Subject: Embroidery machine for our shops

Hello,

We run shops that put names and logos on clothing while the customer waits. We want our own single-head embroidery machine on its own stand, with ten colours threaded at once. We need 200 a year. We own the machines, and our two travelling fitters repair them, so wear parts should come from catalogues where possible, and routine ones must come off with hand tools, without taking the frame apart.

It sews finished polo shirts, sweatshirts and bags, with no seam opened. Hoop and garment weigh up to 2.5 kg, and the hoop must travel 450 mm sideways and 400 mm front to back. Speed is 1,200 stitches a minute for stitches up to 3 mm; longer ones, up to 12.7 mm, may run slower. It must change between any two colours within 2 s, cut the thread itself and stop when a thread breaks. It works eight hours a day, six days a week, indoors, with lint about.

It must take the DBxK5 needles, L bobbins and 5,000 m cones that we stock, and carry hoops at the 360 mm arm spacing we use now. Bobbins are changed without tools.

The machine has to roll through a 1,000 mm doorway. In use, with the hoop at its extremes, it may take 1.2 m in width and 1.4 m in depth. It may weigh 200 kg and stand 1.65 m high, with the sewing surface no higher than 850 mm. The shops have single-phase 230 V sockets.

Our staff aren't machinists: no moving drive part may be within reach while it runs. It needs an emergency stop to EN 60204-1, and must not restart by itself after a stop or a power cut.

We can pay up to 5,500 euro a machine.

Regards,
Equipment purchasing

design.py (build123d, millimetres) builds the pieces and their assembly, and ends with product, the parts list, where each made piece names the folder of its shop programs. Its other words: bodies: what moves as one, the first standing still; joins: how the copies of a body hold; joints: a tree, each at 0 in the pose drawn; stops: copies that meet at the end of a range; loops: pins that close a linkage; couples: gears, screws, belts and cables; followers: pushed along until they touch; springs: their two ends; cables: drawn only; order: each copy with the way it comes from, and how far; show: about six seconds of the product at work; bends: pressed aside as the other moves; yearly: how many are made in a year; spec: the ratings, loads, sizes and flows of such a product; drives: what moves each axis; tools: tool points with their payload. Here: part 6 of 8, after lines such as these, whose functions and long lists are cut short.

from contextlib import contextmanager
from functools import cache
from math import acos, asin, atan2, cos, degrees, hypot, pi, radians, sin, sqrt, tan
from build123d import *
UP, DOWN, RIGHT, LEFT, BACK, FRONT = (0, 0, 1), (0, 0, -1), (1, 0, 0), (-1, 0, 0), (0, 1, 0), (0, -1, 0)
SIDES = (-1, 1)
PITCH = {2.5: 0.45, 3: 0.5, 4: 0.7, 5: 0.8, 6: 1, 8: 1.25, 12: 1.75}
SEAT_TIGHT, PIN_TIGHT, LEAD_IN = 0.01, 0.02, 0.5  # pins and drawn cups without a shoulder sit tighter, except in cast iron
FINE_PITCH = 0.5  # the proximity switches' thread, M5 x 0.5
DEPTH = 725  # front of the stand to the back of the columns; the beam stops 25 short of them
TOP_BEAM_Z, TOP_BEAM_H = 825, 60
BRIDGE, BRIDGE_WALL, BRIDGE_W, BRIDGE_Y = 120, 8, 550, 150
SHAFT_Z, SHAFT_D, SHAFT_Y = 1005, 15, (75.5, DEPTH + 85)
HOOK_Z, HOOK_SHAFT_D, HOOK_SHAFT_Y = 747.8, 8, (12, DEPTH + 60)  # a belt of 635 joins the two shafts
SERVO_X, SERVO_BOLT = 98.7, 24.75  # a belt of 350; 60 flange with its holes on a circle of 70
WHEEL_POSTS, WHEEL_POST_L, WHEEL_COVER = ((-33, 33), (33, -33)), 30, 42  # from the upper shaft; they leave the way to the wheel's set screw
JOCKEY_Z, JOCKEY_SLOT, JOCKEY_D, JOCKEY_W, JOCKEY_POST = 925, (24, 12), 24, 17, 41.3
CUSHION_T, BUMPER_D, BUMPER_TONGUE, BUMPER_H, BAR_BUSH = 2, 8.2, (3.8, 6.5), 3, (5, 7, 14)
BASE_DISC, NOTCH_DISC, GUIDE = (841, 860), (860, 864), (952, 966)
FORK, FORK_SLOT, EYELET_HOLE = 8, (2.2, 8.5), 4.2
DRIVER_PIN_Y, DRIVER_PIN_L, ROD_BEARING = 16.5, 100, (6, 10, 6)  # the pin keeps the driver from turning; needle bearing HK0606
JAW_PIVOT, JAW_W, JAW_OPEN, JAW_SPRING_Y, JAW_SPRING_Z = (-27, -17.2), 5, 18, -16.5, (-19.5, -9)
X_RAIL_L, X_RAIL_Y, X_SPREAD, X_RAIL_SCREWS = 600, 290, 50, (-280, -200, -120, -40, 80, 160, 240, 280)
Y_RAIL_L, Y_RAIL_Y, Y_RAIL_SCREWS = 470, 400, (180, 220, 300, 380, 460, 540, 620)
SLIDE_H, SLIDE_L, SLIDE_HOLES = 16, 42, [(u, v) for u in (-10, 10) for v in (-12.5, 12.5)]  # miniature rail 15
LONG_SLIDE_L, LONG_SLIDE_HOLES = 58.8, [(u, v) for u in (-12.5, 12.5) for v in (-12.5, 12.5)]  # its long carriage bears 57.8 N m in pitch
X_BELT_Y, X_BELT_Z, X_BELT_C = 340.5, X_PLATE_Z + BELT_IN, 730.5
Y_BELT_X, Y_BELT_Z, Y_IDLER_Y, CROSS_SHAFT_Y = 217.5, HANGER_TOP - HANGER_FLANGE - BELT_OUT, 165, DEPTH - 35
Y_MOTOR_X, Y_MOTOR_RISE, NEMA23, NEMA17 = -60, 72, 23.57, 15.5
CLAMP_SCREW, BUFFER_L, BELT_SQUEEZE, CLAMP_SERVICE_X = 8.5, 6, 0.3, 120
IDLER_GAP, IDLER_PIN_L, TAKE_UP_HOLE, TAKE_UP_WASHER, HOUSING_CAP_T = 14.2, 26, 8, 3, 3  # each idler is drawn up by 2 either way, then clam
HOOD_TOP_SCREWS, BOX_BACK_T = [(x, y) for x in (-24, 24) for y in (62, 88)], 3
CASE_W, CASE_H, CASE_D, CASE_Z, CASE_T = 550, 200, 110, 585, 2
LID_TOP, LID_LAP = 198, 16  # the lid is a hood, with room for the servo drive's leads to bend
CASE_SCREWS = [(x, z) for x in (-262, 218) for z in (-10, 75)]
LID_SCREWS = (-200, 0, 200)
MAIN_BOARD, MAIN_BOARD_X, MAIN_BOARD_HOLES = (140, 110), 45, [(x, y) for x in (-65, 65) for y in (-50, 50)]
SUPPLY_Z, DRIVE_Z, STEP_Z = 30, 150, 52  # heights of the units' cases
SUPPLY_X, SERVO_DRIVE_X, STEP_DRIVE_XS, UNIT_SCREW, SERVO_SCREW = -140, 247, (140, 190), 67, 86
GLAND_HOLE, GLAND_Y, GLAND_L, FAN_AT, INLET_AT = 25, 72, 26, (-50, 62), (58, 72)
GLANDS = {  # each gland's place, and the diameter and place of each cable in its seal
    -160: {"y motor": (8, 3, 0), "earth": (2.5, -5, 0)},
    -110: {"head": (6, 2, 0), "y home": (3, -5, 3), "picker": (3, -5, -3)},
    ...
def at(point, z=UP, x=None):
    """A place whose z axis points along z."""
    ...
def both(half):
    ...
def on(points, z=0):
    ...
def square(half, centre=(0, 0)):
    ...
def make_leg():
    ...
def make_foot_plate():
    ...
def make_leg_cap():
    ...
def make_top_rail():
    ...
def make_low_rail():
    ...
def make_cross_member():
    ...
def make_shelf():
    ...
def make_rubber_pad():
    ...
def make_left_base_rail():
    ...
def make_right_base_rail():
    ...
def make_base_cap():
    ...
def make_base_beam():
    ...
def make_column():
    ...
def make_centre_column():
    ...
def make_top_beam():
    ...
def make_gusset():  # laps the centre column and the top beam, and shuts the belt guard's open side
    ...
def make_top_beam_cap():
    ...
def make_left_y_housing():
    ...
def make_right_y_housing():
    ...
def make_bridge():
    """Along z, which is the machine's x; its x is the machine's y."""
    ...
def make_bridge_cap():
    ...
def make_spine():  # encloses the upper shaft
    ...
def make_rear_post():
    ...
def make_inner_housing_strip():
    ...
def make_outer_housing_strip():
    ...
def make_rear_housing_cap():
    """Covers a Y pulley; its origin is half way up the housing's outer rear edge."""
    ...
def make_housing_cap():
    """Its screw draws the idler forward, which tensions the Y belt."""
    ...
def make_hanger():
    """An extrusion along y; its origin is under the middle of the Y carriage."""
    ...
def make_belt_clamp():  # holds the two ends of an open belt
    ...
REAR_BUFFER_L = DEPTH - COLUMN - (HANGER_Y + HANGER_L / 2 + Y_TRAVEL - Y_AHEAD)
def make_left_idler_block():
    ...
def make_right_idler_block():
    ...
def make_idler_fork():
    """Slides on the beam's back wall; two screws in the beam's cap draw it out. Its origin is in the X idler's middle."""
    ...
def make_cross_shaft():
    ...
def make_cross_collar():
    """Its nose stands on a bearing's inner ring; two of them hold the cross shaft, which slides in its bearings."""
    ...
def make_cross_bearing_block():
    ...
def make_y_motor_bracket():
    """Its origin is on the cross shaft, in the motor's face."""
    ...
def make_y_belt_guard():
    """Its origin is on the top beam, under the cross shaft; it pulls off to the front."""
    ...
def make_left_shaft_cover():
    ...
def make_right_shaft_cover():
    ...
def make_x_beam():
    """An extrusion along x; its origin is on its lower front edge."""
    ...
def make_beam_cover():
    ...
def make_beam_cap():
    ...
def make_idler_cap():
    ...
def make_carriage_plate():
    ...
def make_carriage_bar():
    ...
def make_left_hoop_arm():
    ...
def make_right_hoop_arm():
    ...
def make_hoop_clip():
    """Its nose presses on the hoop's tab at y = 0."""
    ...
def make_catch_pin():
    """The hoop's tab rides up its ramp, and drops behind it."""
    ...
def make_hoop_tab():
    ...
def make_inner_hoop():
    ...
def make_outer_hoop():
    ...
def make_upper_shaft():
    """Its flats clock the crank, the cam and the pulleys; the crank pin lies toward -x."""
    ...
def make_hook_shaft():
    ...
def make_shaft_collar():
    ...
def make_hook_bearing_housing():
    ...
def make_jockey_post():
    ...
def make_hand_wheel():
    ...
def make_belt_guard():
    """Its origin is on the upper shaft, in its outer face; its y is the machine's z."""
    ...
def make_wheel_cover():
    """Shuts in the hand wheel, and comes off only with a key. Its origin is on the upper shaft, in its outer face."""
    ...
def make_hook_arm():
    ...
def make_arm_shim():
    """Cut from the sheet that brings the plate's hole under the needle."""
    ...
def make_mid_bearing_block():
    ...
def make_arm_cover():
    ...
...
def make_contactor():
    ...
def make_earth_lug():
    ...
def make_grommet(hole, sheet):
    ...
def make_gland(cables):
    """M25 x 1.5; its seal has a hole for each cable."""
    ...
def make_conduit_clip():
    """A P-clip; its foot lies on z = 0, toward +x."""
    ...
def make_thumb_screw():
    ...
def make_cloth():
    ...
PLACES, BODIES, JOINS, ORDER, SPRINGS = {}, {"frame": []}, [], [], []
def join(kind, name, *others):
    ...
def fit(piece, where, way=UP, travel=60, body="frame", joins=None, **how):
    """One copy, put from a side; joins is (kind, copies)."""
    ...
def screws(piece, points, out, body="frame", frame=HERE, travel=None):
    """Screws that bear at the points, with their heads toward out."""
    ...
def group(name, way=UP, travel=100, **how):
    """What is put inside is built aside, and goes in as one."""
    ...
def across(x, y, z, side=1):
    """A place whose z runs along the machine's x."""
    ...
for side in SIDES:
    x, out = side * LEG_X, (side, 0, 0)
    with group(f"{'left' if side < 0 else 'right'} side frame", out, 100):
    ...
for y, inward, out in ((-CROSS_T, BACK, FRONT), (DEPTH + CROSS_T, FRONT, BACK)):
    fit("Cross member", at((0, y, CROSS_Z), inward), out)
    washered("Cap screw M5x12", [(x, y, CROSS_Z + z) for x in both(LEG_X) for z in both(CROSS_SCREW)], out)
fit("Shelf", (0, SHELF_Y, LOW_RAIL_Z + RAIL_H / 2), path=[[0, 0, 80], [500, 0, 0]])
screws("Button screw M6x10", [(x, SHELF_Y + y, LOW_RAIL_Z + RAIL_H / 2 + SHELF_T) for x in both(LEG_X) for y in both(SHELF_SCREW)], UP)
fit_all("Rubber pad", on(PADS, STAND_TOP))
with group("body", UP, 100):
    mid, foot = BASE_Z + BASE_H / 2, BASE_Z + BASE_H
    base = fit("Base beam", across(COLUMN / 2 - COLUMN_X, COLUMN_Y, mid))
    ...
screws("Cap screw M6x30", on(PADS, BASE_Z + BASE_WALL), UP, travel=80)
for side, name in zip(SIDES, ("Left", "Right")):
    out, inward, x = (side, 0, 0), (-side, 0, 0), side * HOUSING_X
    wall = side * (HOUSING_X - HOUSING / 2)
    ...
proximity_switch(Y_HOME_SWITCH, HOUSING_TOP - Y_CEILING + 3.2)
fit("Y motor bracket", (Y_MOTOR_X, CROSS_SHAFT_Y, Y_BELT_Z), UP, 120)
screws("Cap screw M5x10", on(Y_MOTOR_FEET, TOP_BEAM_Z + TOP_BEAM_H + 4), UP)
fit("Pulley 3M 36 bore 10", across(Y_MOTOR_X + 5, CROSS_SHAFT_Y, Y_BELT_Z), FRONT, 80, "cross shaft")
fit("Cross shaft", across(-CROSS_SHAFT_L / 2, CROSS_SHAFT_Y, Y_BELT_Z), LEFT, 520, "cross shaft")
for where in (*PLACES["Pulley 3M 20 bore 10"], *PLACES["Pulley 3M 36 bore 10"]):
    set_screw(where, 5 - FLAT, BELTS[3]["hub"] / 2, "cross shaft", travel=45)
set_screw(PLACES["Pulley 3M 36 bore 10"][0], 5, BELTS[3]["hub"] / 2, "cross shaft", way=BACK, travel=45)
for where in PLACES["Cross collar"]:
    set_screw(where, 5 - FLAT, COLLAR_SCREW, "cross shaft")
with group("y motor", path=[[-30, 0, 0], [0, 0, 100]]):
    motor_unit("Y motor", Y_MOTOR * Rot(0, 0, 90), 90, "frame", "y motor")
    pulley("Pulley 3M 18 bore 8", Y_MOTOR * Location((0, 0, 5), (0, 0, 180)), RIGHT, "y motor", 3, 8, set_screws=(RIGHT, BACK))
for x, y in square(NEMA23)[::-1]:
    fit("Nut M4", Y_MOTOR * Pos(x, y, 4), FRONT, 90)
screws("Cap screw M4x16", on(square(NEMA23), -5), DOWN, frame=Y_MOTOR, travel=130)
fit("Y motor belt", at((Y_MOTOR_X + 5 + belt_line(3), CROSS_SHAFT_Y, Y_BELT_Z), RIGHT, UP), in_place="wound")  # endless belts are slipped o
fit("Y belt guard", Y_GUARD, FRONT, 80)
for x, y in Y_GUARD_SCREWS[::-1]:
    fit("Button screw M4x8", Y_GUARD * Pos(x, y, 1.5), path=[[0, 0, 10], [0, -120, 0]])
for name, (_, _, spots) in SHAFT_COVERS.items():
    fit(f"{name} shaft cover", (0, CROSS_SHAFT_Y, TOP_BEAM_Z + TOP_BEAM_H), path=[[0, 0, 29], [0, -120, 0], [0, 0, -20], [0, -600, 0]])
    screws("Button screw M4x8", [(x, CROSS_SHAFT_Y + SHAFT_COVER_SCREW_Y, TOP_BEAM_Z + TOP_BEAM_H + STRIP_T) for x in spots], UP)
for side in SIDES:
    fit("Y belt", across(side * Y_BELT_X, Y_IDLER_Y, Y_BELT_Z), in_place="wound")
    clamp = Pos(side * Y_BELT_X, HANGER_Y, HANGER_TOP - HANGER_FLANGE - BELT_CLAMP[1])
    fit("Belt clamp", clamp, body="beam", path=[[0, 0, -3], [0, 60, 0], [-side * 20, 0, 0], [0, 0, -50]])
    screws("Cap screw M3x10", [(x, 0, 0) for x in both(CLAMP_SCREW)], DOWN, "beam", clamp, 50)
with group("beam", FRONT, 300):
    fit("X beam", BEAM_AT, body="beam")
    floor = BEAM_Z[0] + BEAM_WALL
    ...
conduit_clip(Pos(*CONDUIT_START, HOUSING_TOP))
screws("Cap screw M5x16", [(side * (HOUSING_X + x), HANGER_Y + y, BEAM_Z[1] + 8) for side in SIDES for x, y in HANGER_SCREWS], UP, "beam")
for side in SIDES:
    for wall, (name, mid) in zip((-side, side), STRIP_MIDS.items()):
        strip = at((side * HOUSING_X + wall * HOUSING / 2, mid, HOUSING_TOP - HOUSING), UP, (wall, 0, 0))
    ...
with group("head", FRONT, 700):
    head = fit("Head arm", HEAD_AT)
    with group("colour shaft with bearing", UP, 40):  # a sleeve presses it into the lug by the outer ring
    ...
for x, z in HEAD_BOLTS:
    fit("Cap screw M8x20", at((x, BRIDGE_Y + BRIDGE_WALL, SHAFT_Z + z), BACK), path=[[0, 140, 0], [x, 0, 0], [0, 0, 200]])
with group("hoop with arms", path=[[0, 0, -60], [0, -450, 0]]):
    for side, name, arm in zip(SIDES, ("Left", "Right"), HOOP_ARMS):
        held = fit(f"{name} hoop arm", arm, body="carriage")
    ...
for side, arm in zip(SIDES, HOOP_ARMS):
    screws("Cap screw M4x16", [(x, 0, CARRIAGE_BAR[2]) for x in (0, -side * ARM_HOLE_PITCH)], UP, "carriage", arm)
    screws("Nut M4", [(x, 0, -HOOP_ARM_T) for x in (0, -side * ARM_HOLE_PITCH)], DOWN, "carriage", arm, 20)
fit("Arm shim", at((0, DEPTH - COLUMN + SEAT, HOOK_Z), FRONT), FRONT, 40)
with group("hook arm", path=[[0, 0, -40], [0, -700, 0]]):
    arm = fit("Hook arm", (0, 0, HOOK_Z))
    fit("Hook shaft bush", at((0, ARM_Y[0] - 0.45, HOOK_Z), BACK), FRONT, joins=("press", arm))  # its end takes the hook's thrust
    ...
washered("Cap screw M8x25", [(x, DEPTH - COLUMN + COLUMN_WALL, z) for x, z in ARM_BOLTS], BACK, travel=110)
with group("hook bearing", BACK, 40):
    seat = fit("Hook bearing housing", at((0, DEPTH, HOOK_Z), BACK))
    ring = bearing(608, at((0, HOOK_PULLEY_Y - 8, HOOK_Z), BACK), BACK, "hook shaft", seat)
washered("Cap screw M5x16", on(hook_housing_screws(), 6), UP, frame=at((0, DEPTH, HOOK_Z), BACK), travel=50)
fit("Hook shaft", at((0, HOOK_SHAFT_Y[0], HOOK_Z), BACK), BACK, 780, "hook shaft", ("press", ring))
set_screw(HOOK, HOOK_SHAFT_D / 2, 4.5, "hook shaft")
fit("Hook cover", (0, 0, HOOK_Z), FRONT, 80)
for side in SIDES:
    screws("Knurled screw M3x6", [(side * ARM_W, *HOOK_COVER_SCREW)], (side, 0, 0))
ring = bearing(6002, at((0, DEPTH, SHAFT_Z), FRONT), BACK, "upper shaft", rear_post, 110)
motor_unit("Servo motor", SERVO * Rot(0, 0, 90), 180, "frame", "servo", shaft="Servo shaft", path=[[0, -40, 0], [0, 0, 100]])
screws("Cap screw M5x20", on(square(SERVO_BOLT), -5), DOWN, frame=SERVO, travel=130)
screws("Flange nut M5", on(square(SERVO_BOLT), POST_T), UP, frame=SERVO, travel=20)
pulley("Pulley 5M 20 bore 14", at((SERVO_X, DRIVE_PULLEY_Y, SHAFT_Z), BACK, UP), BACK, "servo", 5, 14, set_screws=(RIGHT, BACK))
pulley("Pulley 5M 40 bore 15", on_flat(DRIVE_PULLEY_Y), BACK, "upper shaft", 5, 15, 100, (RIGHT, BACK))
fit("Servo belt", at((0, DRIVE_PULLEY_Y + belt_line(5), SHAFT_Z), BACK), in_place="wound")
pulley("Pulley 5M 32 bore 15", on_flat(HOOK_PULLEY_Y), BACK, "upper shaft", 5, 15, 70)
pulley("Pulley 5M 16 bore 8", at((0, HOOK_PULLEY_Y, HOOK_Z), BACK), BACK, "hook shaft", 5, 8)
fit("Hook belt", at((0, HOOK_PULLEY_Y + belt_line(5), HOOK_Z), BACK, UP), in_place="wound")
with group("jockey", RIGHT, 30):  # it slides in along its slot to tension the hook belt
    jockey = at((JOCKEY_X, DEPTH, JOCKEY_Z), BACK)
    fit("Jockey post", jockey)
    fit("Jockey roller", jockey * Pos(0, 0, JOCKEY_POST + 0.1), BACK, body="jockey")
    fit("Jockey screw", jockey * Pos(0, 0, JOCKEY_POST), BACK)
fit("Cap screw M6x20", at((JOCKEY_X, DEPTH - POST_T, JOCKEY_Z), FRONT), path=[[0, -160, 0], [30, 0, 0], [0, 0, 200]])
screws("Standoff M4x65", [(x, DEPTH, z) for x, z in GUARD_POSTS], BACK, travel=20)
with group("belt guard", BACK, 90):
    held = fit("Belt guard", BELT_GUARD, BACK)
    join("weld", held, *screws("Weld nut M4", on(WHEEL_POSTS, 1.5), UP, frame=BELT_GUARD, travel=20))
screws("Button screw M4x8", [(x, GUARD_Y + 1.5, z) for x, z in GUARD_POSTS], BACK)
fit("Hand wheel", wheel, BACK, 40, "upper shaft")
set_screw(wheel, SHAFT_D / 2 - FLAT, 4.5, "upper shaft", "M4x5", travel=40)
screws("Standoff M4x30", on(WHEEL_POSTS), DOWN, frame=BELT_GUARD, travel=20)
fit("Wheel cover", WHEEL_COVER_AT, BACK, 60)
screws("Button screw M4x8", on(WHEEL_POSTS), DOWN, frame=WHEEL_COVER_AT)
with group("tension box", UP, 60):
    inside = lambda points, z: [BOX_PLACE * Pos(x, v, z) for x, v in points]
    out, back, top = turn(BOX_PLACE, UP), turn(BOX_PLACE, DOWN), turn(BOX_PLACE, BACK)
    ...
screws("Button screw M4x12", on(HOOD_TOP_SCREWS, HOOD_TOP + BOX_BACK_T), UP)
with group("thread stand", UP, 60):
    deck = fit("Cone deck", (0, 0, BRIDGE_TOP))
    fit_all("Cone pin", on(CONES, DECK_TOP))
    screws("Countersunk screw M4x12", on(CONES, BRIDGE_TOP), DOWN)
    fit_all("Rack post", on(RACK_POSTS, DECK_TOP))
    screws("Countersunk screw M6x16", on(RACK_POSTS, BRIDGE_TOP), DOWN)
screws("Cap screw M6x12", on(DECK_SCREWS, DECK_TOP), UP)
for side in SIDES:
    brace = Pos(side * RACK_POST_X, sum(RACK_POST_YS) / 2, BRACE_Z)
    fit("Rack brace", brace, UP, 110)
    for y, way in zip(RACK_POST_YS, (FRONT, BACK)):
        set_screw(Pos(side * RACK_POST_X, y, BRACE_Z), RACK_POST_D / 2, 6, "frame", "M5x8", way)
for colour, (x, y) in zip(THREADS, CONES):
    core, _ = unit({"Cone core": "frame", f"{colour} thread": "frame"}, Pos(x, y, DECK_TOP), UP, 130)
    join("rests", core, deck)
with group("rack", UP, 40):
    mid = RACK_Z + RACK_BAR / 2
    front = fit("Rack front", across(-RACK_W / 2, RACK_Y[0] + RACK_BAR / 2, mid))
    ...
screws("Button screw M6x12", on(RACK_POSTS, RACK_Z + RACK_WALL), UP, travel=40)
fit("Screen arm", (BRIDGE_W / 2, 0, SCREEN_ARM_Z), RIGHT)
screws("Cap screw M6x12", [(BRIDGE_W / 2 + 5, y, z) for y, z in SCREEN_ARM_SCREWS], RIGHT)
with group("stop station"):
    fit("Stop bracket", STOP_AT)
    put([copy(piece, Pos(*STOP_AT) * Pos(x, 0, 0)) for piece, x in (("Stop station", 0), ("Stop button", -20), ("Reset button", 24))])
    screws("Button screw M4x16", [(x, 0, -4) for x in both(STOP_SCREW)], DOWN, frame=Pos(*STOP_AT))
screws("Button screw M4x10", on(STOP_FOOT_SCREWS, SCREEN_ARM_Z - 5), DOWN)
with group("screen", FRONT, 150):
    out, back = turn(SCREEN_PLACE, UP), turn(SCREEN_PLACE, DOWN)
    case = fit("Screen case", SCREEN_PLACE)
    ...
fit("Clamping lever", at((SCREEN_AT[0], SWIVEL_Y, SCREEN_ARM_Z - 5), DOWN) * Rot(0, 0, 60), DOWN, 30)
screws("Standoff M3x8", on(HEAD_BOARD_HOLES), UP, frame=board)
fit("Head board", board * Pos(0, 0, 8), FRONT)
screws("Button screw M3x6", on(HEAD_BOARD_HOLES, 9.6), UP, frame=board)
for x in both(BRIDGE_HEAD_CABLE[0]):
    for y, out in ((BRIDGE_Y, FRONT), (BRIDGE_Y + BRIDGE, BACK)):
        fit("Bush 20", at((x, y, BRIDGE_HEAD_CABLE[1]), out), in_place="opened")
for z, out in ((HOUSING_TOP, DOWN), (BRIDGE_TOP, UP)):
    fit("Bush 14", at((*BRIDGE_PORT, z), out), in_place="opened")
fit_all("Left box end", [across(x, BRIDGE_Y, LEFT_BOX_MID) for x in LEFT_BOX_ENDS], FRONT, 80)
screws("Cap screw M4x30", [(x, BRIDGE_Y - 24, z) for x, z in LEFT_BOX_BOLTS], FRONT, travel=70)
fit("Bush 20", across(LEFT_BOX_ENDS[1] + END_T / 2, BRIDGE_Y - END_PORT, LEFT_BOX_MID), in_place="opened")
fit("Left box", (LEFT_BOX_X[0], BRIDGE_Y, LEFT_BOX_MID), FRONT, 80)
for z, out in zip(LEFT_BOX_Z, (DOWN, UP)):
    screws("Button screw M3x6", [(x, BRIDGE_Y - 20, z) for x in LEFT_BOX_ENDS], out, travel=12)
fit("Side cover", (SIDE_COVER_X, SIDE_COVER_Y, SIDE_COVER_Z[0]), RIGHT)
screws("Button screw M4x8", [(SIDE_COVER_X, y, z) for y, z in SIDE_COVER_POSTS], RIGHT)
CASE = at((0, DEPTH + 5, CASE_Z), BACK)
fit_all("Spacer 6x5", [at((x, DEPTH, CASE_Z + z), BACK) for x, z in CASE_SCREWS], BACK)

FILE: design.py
with group("control box", BACK):
    box = fit("Control box", CASE)
    join("weld", box, *screws("Weld nut M4", on(UNIT_SCREWS), DOWN, frame=CASE, travel=20))
    for side in SIDES:
        join("weld", box, *screws("Weld nut M4", [(x, side * (CASE_H / 2 - CASE_T), CASE_D - 8) for x in LID_SCREWS], (0, -side, 0), frame=CASE, travel=20))
    screws("Standoff M3x8", [(MAIN_BOARD_X + x, y, CASE_T) for x, y in MAIN_BOARD_HOLES], UP, frame=CASE, travel=130)
    screws("Nut M3", [(MAIN_BOARD_X + x, y, 0) for x, y in MAIN_BOARD_HOLES], DOWN, frame=CASE, travel=20)
    for k, x in enumerate(GLANDS):
        where = CASE * at((x, -CASE_H / 2, GLAND_Y), FRONT)
        fit(f"Gland {k + 1}", where, UP, 20)
        fit("Gland nut", where * Pos(0, 0, -CASE_T - 5), DOWN, 10)
screws("Cap screw M6x16", [(x, -z, CASE_T) for x, z in CASE_SCREWS], UP, frame=CASE, travel=130)
for piece, x in (("Power supply", SUPPLY_X), ("Servo drive", SERVO_DRIVE_X), *(("Stepper drive", x) for x in STEP_DRIVE_XS)):
    fit(piece, CASE * Pos(x, 0, CASE_T), BACK, 130)
screws("Button screw M4x10", on(UNIT_SCREWS, CASE_T + 4), UP, frame=CASE, travel=130)
CONTACTOR = CASE * at((CONTACTOR_AT[0], CASE_H / 2 - CASE_T, CONTACTOR_AT[1]), FRONT)
fit("Contactor", CONTACTOR, BACK, 90)
screws("Button screw M4x10", [(x, 0, -CASE_T) for x in both(CONTACTOR_SCREW)], DOWN, frame=CONTACTOR)
fit("Main board", CASE * Pos(MAIN_BOARD_X, 0, CASE_T + 8), BACK, 130)
screws("Button screw M3x6", [(MAIN_BOARD_X + x, y, CASE_T + 9.6) for x, y in MAIN_BOARD_HOLES], UP, frame=CASE, travel=130)
fit("Fan", CASE * across(CASE_T - CASE_W / 2, *FAN_AT), BACK, 100)
screws("Button screw M4x10", [(-CASE_W / 2, y, z) for y, z in square(25, FAN_AT)], LEFT, frame=CASE)
fit("Mains inlet", CASE * across(-CASE_W / 2, *INLET_AT, -1), LEFT, joins=("snap", box))
EARTH = CASE * across(CASE_T - CASE_W / 2, *EARTH_AT) * Rot(0, 0, 180)
screws("Button screw M4x10", [(0, 0, -CASE_T)], DOWN, frame=EARTH)
for piece, z in (("Lock washer", 0), ("Earth lug", 0.5), ("Nut M4", 1.3)):
    fit(piece, EARTH * Pos(0, 0, z), RIGHT, 12)
FRAME_EARTH = at((FRAME_EARTH_X, DEPTH, TOP_BEAM_Z + TOP_BEAM_H / 2), BACK)
for piece, z in (("Lock washer", 0), ("Earth lug", 0.5), ("Button screw M4x8", 1.3)):
    fit(piece, FRAME_EARTH * Pos(0, 0, z), BACK, 20)
fit("Control box lid", CASE * at((0, 0, LID_TOP), DOWN), BACK, 120)
for side in SIDES:
    screws("Button screw M4x8", [(x, side * (CASE_H / 2 + 1.5), CASE_D - 8) for x in LID_SCREWS], (0, side, 0), frame=CASE, travel=12)


def copies(piece, part):
    return [where * part for where in PLACES[piece]]


if __name__ == "__main__":
    assembly = Compound(children=[
        *copies("Low rail", make_low_rail()),  # Low rail
        *copies("Leg", make_leg()),  # Leg
        *copies("Top rail", make_top_rail()),  # Top rail
        *copies("Foot plate", make_foot_plate()),  # Foot plate
        *copies("Leg cap", make_leg_cap()),  # Leg cap
        *copies("Foot stud", make_foot_stud()),  # Foot stud
        *copies("Foot base", make_foot_base()),  # Foot base
        *copies("Thin nut M12", make_nut(12, 18, 6)),  # Thin nut M12
        *copies("Castor fork", make_castor_fork()),  # Castor fork
        *copies("Castor wheel", make_castor_wheel()),  # Castor wheel
        *copies("Button screw M6x10", make_button_screw(6, 10)),  # Button screw M6x10
        *copies("Cross member", make_cross_member()),  # Cross member
        *copies("Washer M5", make_sleeve(5.3, 10, 1)),  # Washer M5
        *copies("Cap screw M5x12", make_cap_screw(5, 12)),  # Cap screw M5x12
        *copies("Shelf", make_shelf()),  # Shelf
        *copies("Rubber pad", make_rubber_pad()),  # Rubber pad
        *copies("Base beam", make_base_beam()),  # Base beam
        *copies("Centre column", make_centre_column()),  # Centre column
        *copies("Left base rail", make_left_base_rail()),  # Left base rail
        *copies("Base cap", make_base_cap()),  # Base cap
        *copies("Column", make_column()),  # Column
        *copies("Right base rail", make_right_base_rail()),  # Right base rail
        *copies("Top beam", make_top_beam()),  # Top beam
        *copies("Gusset", make_gusset()),  # Gusset
        *copies("Left Y housing", make_left_y_housing()),  # Left Y housing
        *copies("Right Y housing", make_right_y_housing()),  # Right Y housing
        *copies("Bridge", make_bridge()),  # Bridge
        *copies("Top beam cap", make_top_beam_cap()),  # Top beam cap
        *copies("Bridge cap", make_bridge_cap()),  # Bridge cap
        *copies("Spine", make_spine()),  # Spine
        *copies("Rear post", make_rear_post()),  # Rear post
        *copies("Cap screw M6x30", make_cap_screw(6, 30)),  # Cap screw M6x30
        *copies("Y rail", make_rail(Y_RAIL_L)),  # Y rail
        *copies("Long slide", make_slide(LONG_SLIDE_L, LONG_SLIDE_HOLES)),  # Long slide
        *copies("Slide", make_slide(SLIDE_L, SLIDE_HOLES)),  # Slide
        *copies("Cap screw M3x10", make_cap_screw(3, 10)),  # Cap screw M3x10
        *copies("Hanger", make_hanger()),  # Hanger
        *copies("Countersunk screw M3x12", make_countersunk_screw(3, 12)),  # Countersunk screw M3x12
        *copies("Left idler block", make_left_idler_block()),  # Left idler block
        *copies("Idler", make_idler()),  # Idler
        *copies("Dowel 5x26", make_dowel(5, IDLER_PIN_L)),  # Dowel 5x26
        *copies("Y buffer", make_buffer(BUFFER_L)),  # Y buffer
        *copies("Rear buffer", make_buffer(REAR_BUFFER_L)),  # Rear buffer
        *copies("Large washer M4", make_sleeve(4.3, 12, TAKE_UP_WASHER)),  # Large washer M4
        *copies("Button screw M4x10", make_button_screw(4, 10)),  # Button screw M4x10
        *copies("Housing cap", make_housing_cap()),  # Housing cap
        *copies("Cap screw M5x10", make_cap_screw(5, 10)),  # Cap screw M5x10
        *copies("Cross bearing block", make_cross_bearing_block()),  # Cross bearing block
        *copies("Inner ring 6900", make_inner_ring(10, 22, 6)),  # Inner ring 6900
        *copies("Outer ring 6900", make_outer_ring(10, 22, 6)),  # Outer ring 6900
        *copies("Cap screw M4x16", make_cap_screw(4, 16)),  # Cap screw M4x16
        *copies("Pulley 3M 20 bore 10", make_pulley(3, 20, 10)),  # Pulley 3M 20 bore 10
        *copies("Right idler block", make_right_idler_block()),  # Right idler block
        *copies("Proximity switch", make_proximity_switch()),  # Proximity switch
        *copies("Thin nut M5", make_nut(5, 8, 2.5)),  # Thin nut M5
        *copies("Y motor bracket", make_y_motor_bracket()),  # Y motor bracket
        *copies("Pulley 3M 36 bore 10", make_pulley(3, 36, 10, (RIGHT, BACK))),  # Pulley 3M 36 bore 10
        *copies("Cross shaft", make_cross_shaft()),  # Cross shaft
        *copies("Cross collar", make_cross_collar()),  # Cross collar
        *copies("Set screw M4x4", make_set_screw(4, 4)),  # Set screw M4x4
        *copies("Y motor", make_motor(56.4, 112, 38.1, NEMA23, 5.1, 8)),  # Y motor
        *copies("Y motor shaft", make_motor_shaft(8, 21)),  # Y motor shaft
        *copies("Pulley 3M 18 bore 8", make_pulley(3, 18, 8, (RIGHT, BACK))),  # Pulley 3M 18 bore 8
        *copies("Nut M4", make_nut(4, 7, 3.2)),  # Nut M4
        *copies("Y motor belt", make_belt(3, 36, 18, Y_MOTOR_RISE)),  # Y motor belt
        *copies("Y belt guard", make_y_belt_guard()),  # Y belt guard
        *copies("Left shaft cover", make_left_shaft_cover()),  # Left shaft cover
        *copies("Right shaft cover", make_right_shaft_cover()),  # Right shaft cover
        *copies("Button screw M4x8", make_button_screw(4, 8)),  # Button screw M4x8

        *copies("Y belt", make_belt(3, 20, 20, CROSS_SHAFT_Y - Y_IDLER_Y)),  # Y belt
        *copies("Belt clamp", make_belt_clamp()),  # Belt clamp
        *copies("X beam", make_x_beam()),  # X beam
        *copies("X rail", make_rail(X_RAIL_L)),  # X rail
        *copies("X buffer", make_buffer(10)),  # X buffer
        *copies("X motor", make_motor(56.4, 76, 38.1, NEMA23, 5.1, 8)),  # X motor
        *copies("X motor shaft", make_motor_shaft(8, 21)),  # X motor shaft
        *copies("Cap screw M4x10", make_cap_screw(4, 10)),  # Cap screw M4x10
        *copies("Pulley 3M 20 bore 8", make_pulley(3, 20, 8)),  # Pulley 3M 20 bore 8
        *copies("Idler fork", make_idler_fork()),  # Idler fork
        *copies("Carriage plate", make_carriage_plate()),  # Carriage plate
        *copies("Button screw M3x6", make_button_screw(3, 6)),  # Button screw M3x6
        *copies("X belt", make_belt(3, 20, 20, X_BELT_C)),  # X belt
        *copies("Cap screw M3x8", make_cap_screw(3, 8)),  # Cap screw M3x8
        *copies("Carriage bar", make_carriage_bar()),  # Carriage bar
        *copies("Beam cover", make_beam_cover()),  # Beam cover
        *copies("Idler cap", make_idler_cap()),  # Idler cap
        *copies("Beam cap", make_beam_cap()),  # Beam cap
        *copies("Conduit clip", make_conduit_clip()),  # Conduit clip
        *copies("Button screw M3x8", make_button_screw(3, 8)),  # Button screw M3x8
        *copies("Cap screw M5x16", make_cap_screw(5, 16)),  # Cap screw M5x16
        *copies("Inner housing strip", make_inner_housing_strip()),  # Inner housing strip
        *copies("Button screw M4x6", make_button_screw(4, 6)),  # Button screw M4x6
        *copies("Outer housing strip", make_outer_housing_strip()),  # Outer housing strip
        *copies("Rear housing cap", make_rear_housing_cap()),  # Rear housing cap
        *copies("Head arm", make_head_arm()),  # Head arm
        *copies("Dowel 6x16", make_dowel(6, 16)),  # Dowel 6x16
        *copies("Inner ring 688", make_inner_ring(8, 16, 5)),  # Inner ring 688
        *copies("Outer ring 688", make_outer_ring(8, 16, 5)),  # Outer ring 688
        *copies("Colour shaft", make_colour_shaft()),  # Colour shaft
        *copies("Inner ring 6002", make_inner_ring(15, 32, 9)),  # Inner ring 6002
        *copies("Outer ring 6002", make_outer_ring(15, 32, 9)),  # Outer ring 6002
        *copies("Upper shaft", make_upper_shaft()),  # Upper shaft
        *copies("Shaft collar", make_shaft_collar()),  # Shaft collar
        *copies("Take-up cam", make_take_up_cam()),  # Take-up cam
        *copies("Cam ring", make_cam_ring()),  # Cam ring
        *copies("Dowel 3x10", make_dowel(3, 10)),  # Dowel 3x10
        *copies("Set screw M4x5", make_set_screw(4, 5)),  # Set screw M4x5
        *copies("Take-up rail", make_take_up_rail()),  # Take-up rail
        *copies("Take-up slider", make_take_up_slider()),  # Take-up slider
        *copies("Rod bush", make_sleeve(10.05, 12, 10)),  # Rod bush
        *copies("Dowel 3x16", make_dowel(3, 16)),  # Dowel 3x16
        *copies("Cam roller", make_cam_roller()),  # Cam roller
        *copies("Slider cheek", make_slider_cheek()),  # Slider cheek
        *copies("Button screw M3x12", make_button_screw(3, 12)),  # Button screw M3x12
        *copies("Crank", make_crank()),  # Crank
        *copies("Set screw M5x16", make_set_screw(5, 16)),  # Set screw M5x16
        *copies("Driver", make_driver()),  # Driver
        *copies("Pin bush", make_sleeve(6.05, 8, 10)),  # Pin bush
        *copies("Jaw spring", make_jaw_spring()),  # Jaw spring
        *copies("Jaw lever", make_jaw_lever()),  # Jaw lever
        *copies("Driver jaw", make_driver_jaw()),  # Driver jaw
        *copies("Jaw screw", make_shoulder_screw(4, JAW_W + 0.2, 3, 5)),  # Jaw screw
        *copies("Connecting rod", make_connecting_rod()),  # Connecting rod
        *copies("Needle bearing", make_sleeve(*ROD_BEARING)),  # Needle bearing
        *copies("Wrist pin", make_shoulder_screw(6, 6.3, 5, 8)),  # Wrist pin
        *copies("Crank pin", make_shoulder_screw(6, 6.6, 5, 9)),  # Crank pin
        *copies("Driver pin", make_dowel(6, DRIVER_PIN_L)),  # Driver pin
        *copies("Crank guard", make_crank_guard()),  # Crank guard
        *copies("Jump bracket", make_jump_bracket()),  # Jump bracket
        *copies("Jump solenoid", make_jump_solenoid()),  # Jump solenoid
        *copies("Jump plunger", make_jump_plunger()),  # Jump plunger
        *copies("Solenoid nut", make_nut(8, 11, 3)),  # Solenoid nut
        *copies("Shield stay", make_shield_stay()),  # Shield stay
        *copies("Turret base", make_turret_base()),  # Turret base
        *copies("Bar bush", make_sleeve(*BAR_BUSH)),  # Bar bush
        *copies("Oil felt", make_sleeve(*BAR_BUSH[:2], BASE_DISC[1] - BASE_DISC[0] - BAR_BUSH[2])),  # Oil felt
        *copies("Presser foot", make_presser_foot()),  # Presser foot
        *copies("Notched disc", make_notched_disc()),  # Notched disc
        *copies("Clip ring", make_clip_ring()),  # Clip ring
        *copies("Button screw M3x10", make_button_screw(3, 10)),  # Button screw M3x10
        *copies("Lower guide", make_lower_guide()),  # Lower guide
        *copies("Turret post", make_turret_post()),  # Turret post
        *copies("Cap screw M4x30", make_cap_screw(4, 30)),  # Cap screw M4x30
        *copies("Rod spacer", make_rod_spacer()),  # Rod spacer
        *copies("Bar guide", make_bar_guide()),  # Bar guide
        *copies("Cushion", make_cushion()),  # Cushion
        *copies("Carrier post", make_carrier_post()),  # Carrier post
        *copies("Cap screw M4x20", make_cap_screw(4, 20)),  # Cap screw M4x20
        *copies("Guide spacer", make_guide_spacer()),  # Guide spacer
        *copies("Middle guide", make_middle_guide()),  # Middle guide
        *copies("Button screw M4x35", make_button_screw(4, 35)),  # Button screw M4x35
        *copies("Foot spring", make_foot_spring()),  # Foot spring
        *copies("Bar dog", make_bar_dog()),  # Bar dog
        *copies("Dowel 2x70", make_dowel(2, 70)),  # Dowel 2x70
        *copies("Needle bar", make_needle_bar()),  # Needle bar
        *copies("Set screw M3x4", make_set_screw(3, 4)),  # Set screw M3x4
        *copies("Return spring", make_return_spring()),  # Return spring
        *copies("Washer M3", make_sleeve(3.2, 7, 0.5)),  # Washer M3
        *copies("Needle clamp", make_needle_clamp()),  # Needle clamp
        *copies("Foot bumper", make_foot_bumper()),  # Foot bumper
        *copies("Needle", make_needle()),  # Needle
        *copies("Cap screw M2.5x6", make_cap_screw(2.5, 6)),  # Cap screw M2.5x6
        *copies("Working foot spring", make_working_foot_spring()),  # Working foot spring
        *copies("Working return spring", make_working_return_spring()),  # Working return spring
        *copies("Thread clip", make_thread_clip()),  # Thread clip
        *copies("Button screw M2.5x5", make_button_screw(2.5, 5)),  # Button screw M2.5x5
        *copies("Guard carrier", make_guard_carrier()),  # Guard carrier
        *copies("Guard segment", make_guard_segment()),  # Guard segment
        *copies("Check spring", make_check_spring()),  # Check spring
        *copies("Tapping screw 2.9x6.5", make_tapping_screw(2.9, 6.5)),  # Tapping screw 2.9x6.5
        *copies("Button screw M3x5", make_button_screw(3, 5)),  # Button screw M3x5
        *copies("Lower cover", make_lower_cover()),  # Lower cover
        *copies("Slider spring", make_slider_spring()),  # Slider spring
        *copies("Lever carrier", make_lever_carrier()),  # Lever carrier
        *copies("Take-up lever", make_take_up_lever()),  # Take-up lever
        *copies("Eyelet", make_eyelet()),  # Eyelet
        *copies("Lever fork", make_lever_fork()),  # Lever fork
        *copies("Dowel 2x8", make_dowel(2 + PIN_TIGHT, FORK)),  # Dowel 2x8
        *copies("Central rod", make_central_rod()),  # Central rod
        *copies("Set screw M5x8", make_set_screw(5, 8)),  # Set screw M5x8
        *copies("Set screw M4x8", make_set_screw(4, 8)),  # Set screw M4x8
        *copies("Left shield", make_left_shield()),  # Left shield
        *copies("Button screw M3x4", make_button_screw(3, 4)),  # Button screw M3x4
        *copies("Right shield", make_right_shield()),  # Right shield
        *copies("Turret gear", make_turret_gear()),  # Turret gear
        *copies("Colour pinion", make_colour_pinion()),  # Colour pinion
        *copies("Mitre gear", make_mitre_gear()),  # Mitre gear
        *copies("Colour motor bracket", make_colour_motor_bracket()),  # Colour motor bracket
        *copies("Colour motor", make_colour_motor()),  # Colour motor
        *copies("Colour motor shaft", make_motor_shaft(8, 17)),  # Colour motor shaft
        *copies("Standoff M4x50", make_standoff(4, 7, 50)),  # Standoff M4x50
        *copies("Gear hood", make_gear_hood()),  # Gear hood
        *copies("Spacer 3x10", make_sleeve(3.2, 6, 10)),  # Spacer 3x10
        *copies("Top guide", make_top_guide()),  # Top guide
        *copies("Button screw M3x20", make_button_screw(3, 20)),  # Button screw M3x20
        *copies("Lock solenoid", make_solenoid()),  # Lock solenoid
        *copies("Lock solenoid shaft", make_solenoid_shaft()),  # Lock solenoid shaft
        *copies("Cap screw M3x12", make_cap_screw(3, 12)),  # Cap screw M3x12
        *copies("Lock lever", make_lock_lever()),  # Lock lever
        *copies("Dowel 2x10", make_dowel(2, 10)),  # Dowel 2x10
        *copies("Lock spring", make_lock_spring()),  # Lock spring
        *copies("Dowel 4x22", make_dowel(4, 22)),  # Dowel 4x22
        *copies("Wiper solenoid", make_solenoid()),  # Wiper solenoid
        *copies("Wiper solenoid shaft", make_solenoid_shaft()),  # Wiper solenoid shaft
        *copies("Wiper hub", make_wiper_hub()),  # Wiper hub
        *copies("Wiper", make_wiper()),  # Wiper
        *copies("Cap screw M8x20", make_cap_screw(8, 20)),  # Cap screw M8x20
        *copies("Left hoop arm", make_left_hoop_arm()),  # Left hoop arm
        *copies("Dowel 4x6", make_dowel(4, 6)),  # Dowel 4x6
        *copies("Catch pin", make_catch_pin()),  # Catch pin
        *copies("Hoop clip", make_hoop_clip()),  # Hoop clip
        *copies("Right hoop arm", make_right_hoop_arm()),  # Right hoop arm
        *copies("Outer hoop", make_outer_hoop()),  # Outer hoop
        *copies("Cloth", make_cloth()),  # Cloth
        *copies("Inner hoop", make_inner_hoop()),  # Inner hoop
        *copies("Thumb screw", make_thumb_screw()),  # Thumb screw
        *copies("Hoop tab", make_hoop_tab()),  # Hoop tab
        *copies("Tapping screw 2.9x9.5", make_tapping_screw(2.9, 9.5)),  # Tapping screw 2.9x9.5
        *copies("Hook arm", make_hook_arm()),  # Hook arm
        *copies("Hook shaft bush", make_sleeve(8.04, 12, 12)),  # Hook shaft bush
        *copies("Mid bearing block", make_mid_bearing_block()),  # Mid bearing block
        *copies("Trimmer motor", make_motor(42, 40, 22, NEMA17, 3, 5)),  # Trimmer motor
        *copies("Trimmer motor shaft", make_motor_shaft(5, 24)),  # Trimmer motor shaft
        *copies("Knife crank", make_knife_crank()),  # Knife crank
        *copies("Dowel 3x8", make_dowel(3, 8)),  # Dowel 3x8
        *copies("Rotary hook", make_rotary_hook()),  # Rotary hook
        *copies("Hook basket", make_hook_basket()),  # Hook basket
        *copies("Picker solenoid", make_picker_solenoid()),  # Picker solenoid
        *copies("Picker plunger", make_picker_plunger()),  # Picker plunger
        *copies("Picker finger", make_picker_finger()),  # Picker finger
        *copies("Plate bracket", make_plate_bracket()),  # Plate bracket
        *copies("Dowel 4x8", make_dowel(4, 8)),  # Dowel 4x8
        *copies("Fixed knife", make_fixed_knife()),  # Fixed knife
        *copies("Countersunk screw M3x8", make_countersunk_screw(3, 8)),  # Countersunk screw M3x8
        *copies("Countersunk screw M4x12", make_countersunk_screw(4, 12)),  # Countersunk screw M4x12
        *copies("Hook finger", make_hook_finger()),  # Hook finger
        *copies("Knife link", make_knife_link()),  # Knife link
        *copies("Dowel 3x4", make_dowel(3, 4)),  # Dowel 3x4
        *copies("Moving knife", make_moving_knife()),  # Moving knife
        *copies("Needle plate", make_needle_plate()),  # Needle plate
        *copies("Arm cover", make_arm_cover()),  # Arm cover
        *copies("Arm shim", make_arm_shim()),  # Arm shim
        *copies("Washer M8", make_sleeve(8.4, 16, 1.6)),  # Washer M8
        *copies("Cap screw M8x25", make_cap_screw(8, 25)),  # Cap screw M8x25
        *copies("Hook bearing housing", make_hook_bearing_housing()),  # Hook bearing housing
        *copies("Inner ring 608", make_inner_ring(8, 22, 7)),  # Inner ring 608
        *copies("Outer ring 608", make_outer_ring(8, 22, 7)),  # Outer ring 608
        *copies("Hook shaft", make_hook_shaft()),  # Hook shaft
        *copies("Hook cover", make_hook_cover()),  # Hook cover
        *copies("Knurled screw M3x6", make_knurled_screw()),  # Knurled screw M3x6
        *copies("Servo motor", make_motor(60, 110, 50, SERVO_BOLT, 5.5, 14)),  # Servo motor
        *copies("Servo shaft", make_motor_shaft(14, 30)),  # Servo shaft
        *copies("Cap screw M5x20", make_cap_screw(5, 20)),  # Cap screw M5x20
        *copies("Flange nut M5", make_flange_nut()),  # Flange nut M5
        *copies("Pulley 5M 20 bore 14", make_pulley(5, 20, 14, (RIGHT, BACK))),  # Pulley 5M 20 bore 14
        *copies("Pulley 5M 40 bore 15", make_pulley(5, 40, 15, (RIGHT, BACK))),  # Pulley 5M 40 bore 15
        *copies("Servo belt", make_belt(5, 40, 20, SERVO_X)),  # Servo belt
        *copies("Pulley 5M 32 bore 15", make_pulley(5, 32, 15)),  # Pulley 5M 32 bore 15
        *copies("Pulley 5M 16 bore 8", make_pulley(5, 16, 8)),  # Pulley 5M 16 bore 8
        *copies("Hook belt", make_belt(5, 16, 32, SHAFT_Z - HOOK_Z)),  # Hook belt
        *copies("Jockey post", make_jockey_post()),  # Jockey post
        *copies("Jockey roller", make_sleeve(5, JOCKEY_D, JOCKEY_W)),  # Jockey roller
        *copies("Jockey screw", make_shoulder_screw(5, 17.2, 4, 6)),  # Jockey screw
        *copies("Cap screw M6x20", make_cap_screw(6, 20)),  # Cap screw M6x20
        *copies("Standoff M4x65", make_standoff(4, 7, 65)),  # Standoff M4x65
        *copies("Belt guard", make_belt_guard()),  # Belt guard
        *copies("Hand wheel", make_hand_wheel()),  # Hand wheel
        *copies("Standoff M4x30", make_standoff(4, 7, WHEEL_POST_L)),  # Standoff M4x30
        *copies("Wheel cover", make_wheel_cover()),  # Wheel cover
        *copies("Tension case", make_tension_case()),  # Tension case
        *copies("Tension face", make_tension_face()),  # Tension face
        *copies("Tapping screw 2.9x13", make_tapping_screw(2.9, 13)),  # Tapping screw 2.9x13
        *copies("Upper thread strip", make_upper_thread_strip()),  # Upper thread strip
        *copies("Brass screw M3x4", make_button_screw(3, 4)),  # Brass screw M3x4
        *copies("Lower thread strip", make_lower_thread_strip()),  # Lower thread strip
        *copies("Main tension discs", make_tension_discs(24)),  # Main tension discs
        *copies("Main tension knob", make_tension_knob(24)),  # Main tension knob
        *copies("Small tension discs", make_tension_discs(15)),  # Small tension discs
        *copies("Small tension knob", make_tension_knob(15)),  # Small tension knob
        *copies("Sensor wheel", make_sensor_wheel()),  # Sensor wheel
        *copies("Thin nut M6", make_nut(6, 10, 3.2)),  # Thin nut M6
        *copies("Tube nipple", make_tube_nipple()),  # Tube nipple
        *copies("Thread lamp", make_lamp()),  # Thread lamp
        *copies("Head switch", make_toggle()),  # Head switch
        *copies("Thread break board", make_thread_break_board()),  # Thread break board
        *copies("Tension back", make_tension_back()),  # Tension back
        *copies("Tapping screw 4.2x13", make_tapping_screw(4.2, 13)),  # Tapping screw 4.2x13
        *copies("Bush 10", make_grommet(10, BOX_BACK_T)),  # Bush 10
        *copies("Button screw M4x12", make_button_screw(4, 12)),  # Button screw M4x12
        *copies("Cone deck", make_cone_deck()),  # Cone deck
        *copies("Cone pin", make_cone_pin()),  # Cone pin
        *copies("Rack post", make_rack_post()),  # Rack post
        *copies("Countersunk screw M6x16", make_countersunk_screw(6, 16)),  # Countersunk screw M6x16
        *copies("Cap screw M6x12", make_cap_screw(6, 12)),  # Cap screw M6x12
        *copies("Rack brace", make_rack_brace()),  # Rack brace
        *copies("Cone core", make_cone_core()),  # Cone core
        *copies("Red thread", make_thread()),  # Red thread
        *copies("White thread", make_thread()),  # White thread
        *copies("Black thread", make_thread()),  # Black thread
        *copies("Green thread", make_thread()),  # Green thread
        *copies("Brown thread", make_thread()),  # Brown thread
        *copies("Orange thread", make_thread()),  # Orange thread
        *copies("Pink thread", make_thread()),  # Pink thread
        *copies("Blue thread", make_thread()),  # Blue thread
        *copies("Yellow thread", make_thread()),  # Yellow thread
        *copies("Rack front", make_rack_front()),  # Rack front
        *copies("Rack side", make_rack_side()),  # Rack side
        *copies("Rack bar", make_rack_bar()),  # Rack bar
        *copies("Long eyelet", make_long_eyelet()),  # Long eyelet
        *copies("Thread loop", make_thread_loop()),  # Thread loop
        *copies("Button screw M6x12", make_button_screw(6, 12)),  # Button screw M6x12
        *copies("Screen arm", make_screen_arm()),  # Screen arm
        *copies("Stop bracket", make_stop_bracket()),  # Stop bracket
        *copies("Stop station", make_stop_station()),  # Stop station
        *copies("Stop button", make_stop_button()),  # Stop button
        *copies("Reset button", make_reset_button()),  # Reset button
        *copies("Button screw M4x16", make_button_screw(4, 16)),  # Button screw M4x16
        *copies("Screen case", make_screen_case()),  # Screen case
        *copies("Touch panel", make_touch_panel()),  # Touch panel
        *copies("Display", make_display()),  # Display
        *copies("Push button", make_push_button()),  # Push button
        *copies("Button nut", make_nut(12, 14, 2.5)),  # Button nut
        *copies("Screen back", make_screen_back()),  # Screen back
        *copies("Weld nut M4", make_nut(4, 9, 3.5)),  # Weld nut M4
        *copies("Grommet 10", make_grommet(10, 2)),  # Grommet 10
        *copies("Screen swivel", make_screen_swivel()),  # Screen swivel
        *copies("Weld nut M8", make_nut(8, 14, 6.5)),  # Weld nut M8
        *copies("Clamping lever", make_clamping_lever()),  # Clamping lever
        *copies("Standoff M3x8", make_standoff(3, 5.5, 8)),  # Standoff M3x8
        *copies("Head board", make_head_board()),  # Head board
        *copies("Bush 20", make_grommet(20, BRIDGE_WALL)),  # Bush 20
        *copies("Bush 14", make_grommet(14, BRIDGE_WALL)),  # Bush 14
        *copies("Left box end", make_left_box_end()),  # Left box end
        *copies("Left box", make_left_box()),  # Left box
        *copies("Side cover", make_side_cover()),  # Side cover
        *copies("Spacer 6x5", make_sleeve(6.4, 12, 5)),  # Spacer 6x5
        *copies("Control box", make_control_box()),  # Control box
        *copies("Nut M3", make_nut(3, 5.5, 2.4)),  # Nut M3
        *copies("Cap screw M6x16", make_cap_screw(6, 16)),  # Cap screw M6x16
        *copies("Power supply", make_drive_unit(215, 115, SUPPLY_Z, both(80))),  # Power supply
        *copies("Servo drive", make_drive_unit(40, 160, DRIVE_Z, (0,), SERVO_SCREW)),  # Servo drive
        *copies("Stepper drive", make_drive_unit(34, 118, STEP_Z, (0,))),  # Stepper drive
        *copies("Contactor", make_contactor()),  # Contactor
        *copies("Main board", make_main_board()),  # Main board
        *copies("Fan", make_fan()),  # Fan
        *copies("Mains inlet", make_inlet()),  # Mains inlet
        *copies("Lock washer", make_sleeve(4.3, 8, 0.5)),  # Lock washer
        *copies("Earth lug", make_earth_lug()),  # Earth lug
        *copies("Gland 1", make_gland([*GLANDS.values()][0])),  # Gland 1
        *copies("Gland 2", make_gland([*GLANDS.values()][1])),  # Gland 2
        *copies("Gland 3", make_gland([*GLANDS.values()][2])),  # Gland 3
        *copies("Gland 4", make_gland([*GLANDS.values()][3])),  # Gland 4
        *copies("Gland 5", make_gland([*GLANDS.values()][4])),  # Gland 5
        *copies("Gland nut", make_nut(GLAND_HOLE, 30, 5)),  # Gland nut
        *copies("Control box lid", make_control_box_lid()),  # Control box lid
    ])


def made(folder, material, finish, **more):
    return {"folder": folder, "material": material, "finish": finish, **more}


def bought(name, material, finish, grams, **more):
    return {"bought": name, "material": material, "finish": finish, "grams": grams, **more}


def thread(m, start, way, length, male=False, fine=None):
    return {"male": male, "d": m, "pitch": fine or PITCH[m], "from": start, "to": [s + w * length for s, w in zip(start, way)]}


PIECES = {
    "Low rail": made("low_rail", "mild steel S235", "#c9c7bd paint"),
    "Leg": made("leg", "mild steel S235", "#c9c7bd paint"),
    "Top rail": made("top_rail", "mild steel S235", "#c9c7bd paint"),
    "Foot plate": made("foot_plate", "mild steel S235", "#c9c7bd paint"),
    "Leg cap": made("leg_cap", "mild steel S235", "#c9c7bd paint"),
    "Foot stud": bought("levelling foot M12 x 80, base 72, 500 kg", "steel", "zinc steel", 110, threads=[thread(12, (0, 0, 42), UP, 80, True)]),
    "Foot base": bought("levelling foot M12 x 80, base 72, 500 kg", "PA6", "black plastic", 60),
    "Thin nut M12": {"bought": "ISO4035 M12"},
    "Castor fork": bought("swivel castor with brake, 60 x 24 nylon, plate 60 x 60, 80 kg", "steel", "zinc steel", 300),
    "Castor wheel": bought("swivel castor with brake, 60 x 24 nylon, plate 60 x 60, 80 kg", "PA6", "white plastic", 55),
    "Button screw M6x10": {"bought": "ISO7380 M6x10"},
    "Cross member": made("cross_member", "mild steel S235", "#c9c7bd paint"),
    "Washer M5": {"bought": "ISO7089 M5"},
    "Cap screw M5x12": {"bought": "ISO4762 M5x12"},
    "Shelf": made("shelf", "mild steel S235", "#c9c7bd paint"),
    "Rubber pad": made("rubber_pad", "rubber NBR", "black rubber"),
    "Base beam": made("base_beam", "mild steel S235", "#c9c7bd paint"),
    "Centre column": made("centre_column", "mild steel S235", "#c9c7bd paint"),
    "Left base rail": made("left_base_rail", "mild steel S235", "#c9c7bd paint"),
    "Base cap": made("base_cap", "mild steel S235", "#c9c7bd paint"),
    "Column": made("column", "mild steel S235", "#c9c7bd paint"),
    "Right base rail": made("right_base_rail", "mild steel S235", "#c9c7bd paint"),
    "Top beam": made("top_beam", "mild steel S235", "#c9c7bd paint"),
    "Gusset": made("gusset", "mild steel S235", "#c9c7bd paint"),
    "Left Y housing": made("left_y_housing", "mild steel S235", "#c9c7bd paint"),
    "Right Y housing": made("right_y_housing", "mild steel S235", "#c9c7bd paint"),
    "Bridge": made("bridge", "mild steel S235", "#c9c7bd paint"),
    "Top beam cap": made("top_beam_cap", "mild steel S235", "#c9c7bd paint"),
    "Bridge cap": made("bridge_cap", "mild steel S235", "#c9c7bd paint"),
    "Spine": made("spine", "mild steel S235", "#c9c7bd paint"),
    "Rear post": made("rear_post", "mild steel S235", "#c9c7bd paint"),
    "Cap screw M6x30": {"bought": "ISO4762 M6x30"},
    "Y rail": bought("profile rail and carriage miniature 15, long, 6.37 kN", "bearing steel", "ground steel", 498),
    "Long slide": bought("profile rail and carriage miniature 15, long, 6.37 kN", "bearing steel", "ground steel", 92, threads=[thread(3, spot, DOWN, 4.5) for spot in on(LONG_SLIDE_HOLES, SLIDE_H)]),
    "Slide": bought("profile rail and carriage miniature 15, standard, 4.61 kN", "bearing steel", "ground steel", 59, threads=[thread(3, spot, DOWN, 4.5) for spot in on(SLIDE_HOLES, SLIDE_H)]),
    "Cap screw M3x10": {"bought": "ISO4762 M3x10"},
    "Hanger": made("hanger", "aluminium 6063-T6", "#e6e6ea paint"),
    "Countersunk screw M3x12": {"bought": "ISO10642 M3x12"},
    "Left idler block": made("left_idler_block", "aluminium 6061-T6", "aluminium"),
    "Idler": bought("toothed idler GT3 3M, 20 teeth, 9 mm belt, on two ball bearings, bore 5", "aluminium 6061", "aluminium", 12),
    "Dowel 5x26": {"bought": "ISO2338 5x26"},
    "Y buffer": bought("rubber buffer 10 x 6 with M4 stud", "steel and rubber", "black rubber", 2, threads=[thread(4, (0, 0, 0), DOWN, 5, True)]),
    "Rear buffer": bought("rubber buffer 10 x 20 with M4 stud", "steel and rubber", "black rubber", 4, threads=[thread(4, (0, 0, 0), DOWN, 5, True)]),
    "Large washer M4": bought("thick washer 4.3 x 12 x 3", "steel", "zinc steel", 2.3),
    "Button screw M4x10": {"bought": "ISO7380 M4x10"},
    "Housing cap": made("housing_cap", "mild steel S235", "#c9c7bd paint"),
    "Cap screw M5x10": {"bought": "ISO4762 M5x10"},
    "Cross bearing block": made("cross_bearing_block", "aluminium 6061-T6", "aluminium"),
    "Inner ring 6900": {"bought": "BEARING 6900"},
    "Outer ring 6900": {"bought": "BEARING 6900"},
    "Cap screw M4x16": {"bought": "ISO4762 M4x16"},
    "Pulley 3M 20 bore 10": bought("timing pulley GT3 3M, 20 teeth, 9 mm belt, bore 10", "aluminium 6061", "aluminium", 11, threads=[thread(4, (5, 0, 3.5), RIGHT, 4.5)]),
    "Right idler block": made("right_idler_block", "aluminium 6061-T6", "aluminium"),
    "Proximity switch": bought("inductive proximity switch M5 x 0.5, 12 V, NPN", "brass", "nickel", 6, threads=[thread(5, (0, 0, 0), UP, 28, True, FINE_PITCH)]),
    "Thin nut M5": {"bought": "ISO4035 M5x0.5"},
    "Y motor bracket": made("y_motor_bracket", "mild steel S235", "#c9c7bd paint"),
    "Pulley 3M 36 bore 10": bought("timing pulley GT3 3M, 36 teeth, 9 mm belt, bore 10", "aluminium 6061", "aluminium", 32, threads=[thread(4, (5, 0, 3.5), RIGHT, 4.5), thread(4, (0, 5, 3.5), BACK, 4.5)]),
    "Cross shaft": made("cross_shaft", "hardened shaft steel", "ground steel"),
    "Cross collar": made("cross_collar", "free-cutting steel 11SMnPb30", "nickel"),
    "Set screw M4x4": {"bought": "ISO4026 M4x4"},
    "Y motor": bought("closed-loop NEMA stepper motor 23, 56 x 112, shaft 8 with a flat, 3 N m, 36 V 4 A, with encoder", "steel and aluminium", "black paint", 1735),
    "Y motor shaft": bought("closed-loop NEMA stepper motor 23, 56 x 112, shaft 8 with a flat, 3 N m, 36 V 4 A, with encoder", "steel", "ground steel", 15),
    "Pulley 3M 18 bore 8": bought("timing pulley GT3 3M, 18 teeth, 9 mm belt, bore 8", "aluminium 6061", "aluminium", 9, threads=[thread(4, (4, 0, 3.5), RIGHT, 4.5), thread(4, (0, 4, 3.5), BACK, 4.5)]),
    "Nut M4": {"bought": "ISO4032 M4"},
    "Y motor belt": bought("timing belt GT3 3M, 9 wide, endless, 225 long", "rubber", "black rubber", 5, flexible=True),
    "Y belt guard": made("y_belt_guard", "steel DC01", "#c9c7bd paint"),
    "Left shaft cover": made("left_shaft_cover", "steel DC01", "#c9c7bd paint"),
    "Right shaft cover": made("right_shaft_cover", "steel DC01", "#c9c7bd paint"),
    "Button screw M4x8": {"bought": "ISO7380 M4x8"},
    "Y belt": bought("timing belt GT3 3M, 9 wide, 1110 long", "rubber", "black rubber", 24, flexible=True),

    "Belt clamp": made("belt_clamp", "aluminium 6061-T6", "aluminium"),
    "X beam": made("x_beam", "aluminium 6063-T6", "#e6e6ea paint"),
    "X rail": bought("profile rail and carriage miniature 15, standard, 4.61 kN", "bearing steel", "ground steel", 636),
    "X buffer": bought("rubber buffer 10 x 10 with M4 stud", "steel and rubber", "black rubber", 3, threads=[thread(4, (0, 0, 0), DOWN, 5, True)]),
    "X motor": bought("closed-loop NEMA stepper motor 23, 56 x 76, shaft 8 with a flat, 1.9 N m, 36 V 3 A, with encoder", "steel and aluminium", "black paint", 1115),
    "X motor shaft": bought("closed-loop NEMA stepper motor 23, 56 x 76, shaft 8 with a flat, 1.9 N m, 36 V 3 A, with encoder", "steel", "ground steel", 15),
    "Cap screw M4x10": {"bought": "ISO4762 M4x10"},
    "Pulley 3M 20 bore 8": bought("timing pulley GT3 3M, 20 teeth, 9 mm belt, bore 8", "aluminium 6061", "aluminium", 12, threads=[thread(4, (4, 0, 3.5), RIGHT, 4.5)]),
    "Idler fork": made("idler_fork", "aluminium 6061-T6", "aluminium"),
    "Carriage plate": made("carriage_plate", "mild steel S235", "zinc steel"),
    "Button screw M3x6": {"bought": "ISO7380 M3x6"},
    "X belt": bought("timing belt GT3 3M, 9 wide, 1521 long", "rubber", "black rubber", 34, flexible=True),
    "Cap screw M3x8": {"bought": "ISO4762 M3x8"},
    "Carriage bar": made("carriage_bar", "aluminium 6061-T6", "aluminium"),
    "Beam cover": made("beam_cover", "aluminium 5052-H32", "#e6e6ea paint"),
    "Idler cap": made("idler_cap", "aluminium 5052-H32", "#e6e6ea paint"),
    "Beam cap": made("beam_cap", "aluminium 5052-H32", "#e6e6ea paint"),
    "Conduit clip": bought("P-clip for conduit 18, 12 wide", "steel", "zinc steel", 8),
    "Button screw M3x8": {"bought": "ISO7380 M3x8"},
    "Cap screw M5x16": {"bought": "ISO4762 M5x16"},
    "Inner housing strip": made("inner_housing_strip", "steel DC01", "#c9c7bd paint"),
    "Button screw M4x6": {"bought": "ISO7380 M4x6"},
    "Outer housing strip": made("outer_housing_strip", "steel DC01", "#c9c7bd paint"),
    "Rear housing cap": made("rear_housing_cap", "steel DC01", "#c9c7bd paint"),
    "Head arm": made("head_arm", "cast iron", "#c9c7bd paint"),
    "Dowel 6x16": {"bought": "ISO2338 6x16"},
    "Inner ring 688": {"bought": "BEARING 688"},
    "Outer ring 688": {"bought": "BEARING 688"},
    "Colour shaft": made("colour_shaft", "hardened shaft steel", "ground steel"),
    "Inner ring 6002": {"bought": "BEARING 6002"},
    "Outer ring 6002": {"bought": "BEARING 6002"},
    "Upper shaft": made("upper_shaft", "hardened shaft steel", "ground steel"),
    "Shaft collar": made("shaft_collar", "free-cutting steel 11SMnPb30", "nickel"),
    "Take-up cam": made("take_up_cam", "alloy steel 42CrMo4", "steel"),
    "Cam ring": made("cam_ring", "alloy steel 42CrMo4", "steel"),
    "Dowel 3x10": {"bought": "ISO2338 3x10"},
    "Set screw M4x5": {"bought": "ISO4026 M4x5"},
    "Take-up rail": made("take_up_rail", "mild steel S235", "zinc steel"),
    "Take-up slider": made("take_up_slider", "aluminium 7075-T6", "aluminium"),
    "Rod bush": bought("wrapped PTFE-lined bush 10 x 12 x 10", "bronze", "bronze", 2),
    "Dowel 3x16": bought("hardened dowel pin ISO 8734 3 x 16", "hardened steel", "ground steel", 0.9),
    "Cam roller": bought("needle cam follower, roller 8 x 6, M4 stud", "bearing steel", "ground steel", 3, threads=[thread(4, (0, 0, 0), DOWN, 5, True)]),
    "Slider cheek": made("slider_cheek", "phosphor bronze", "bronze"),
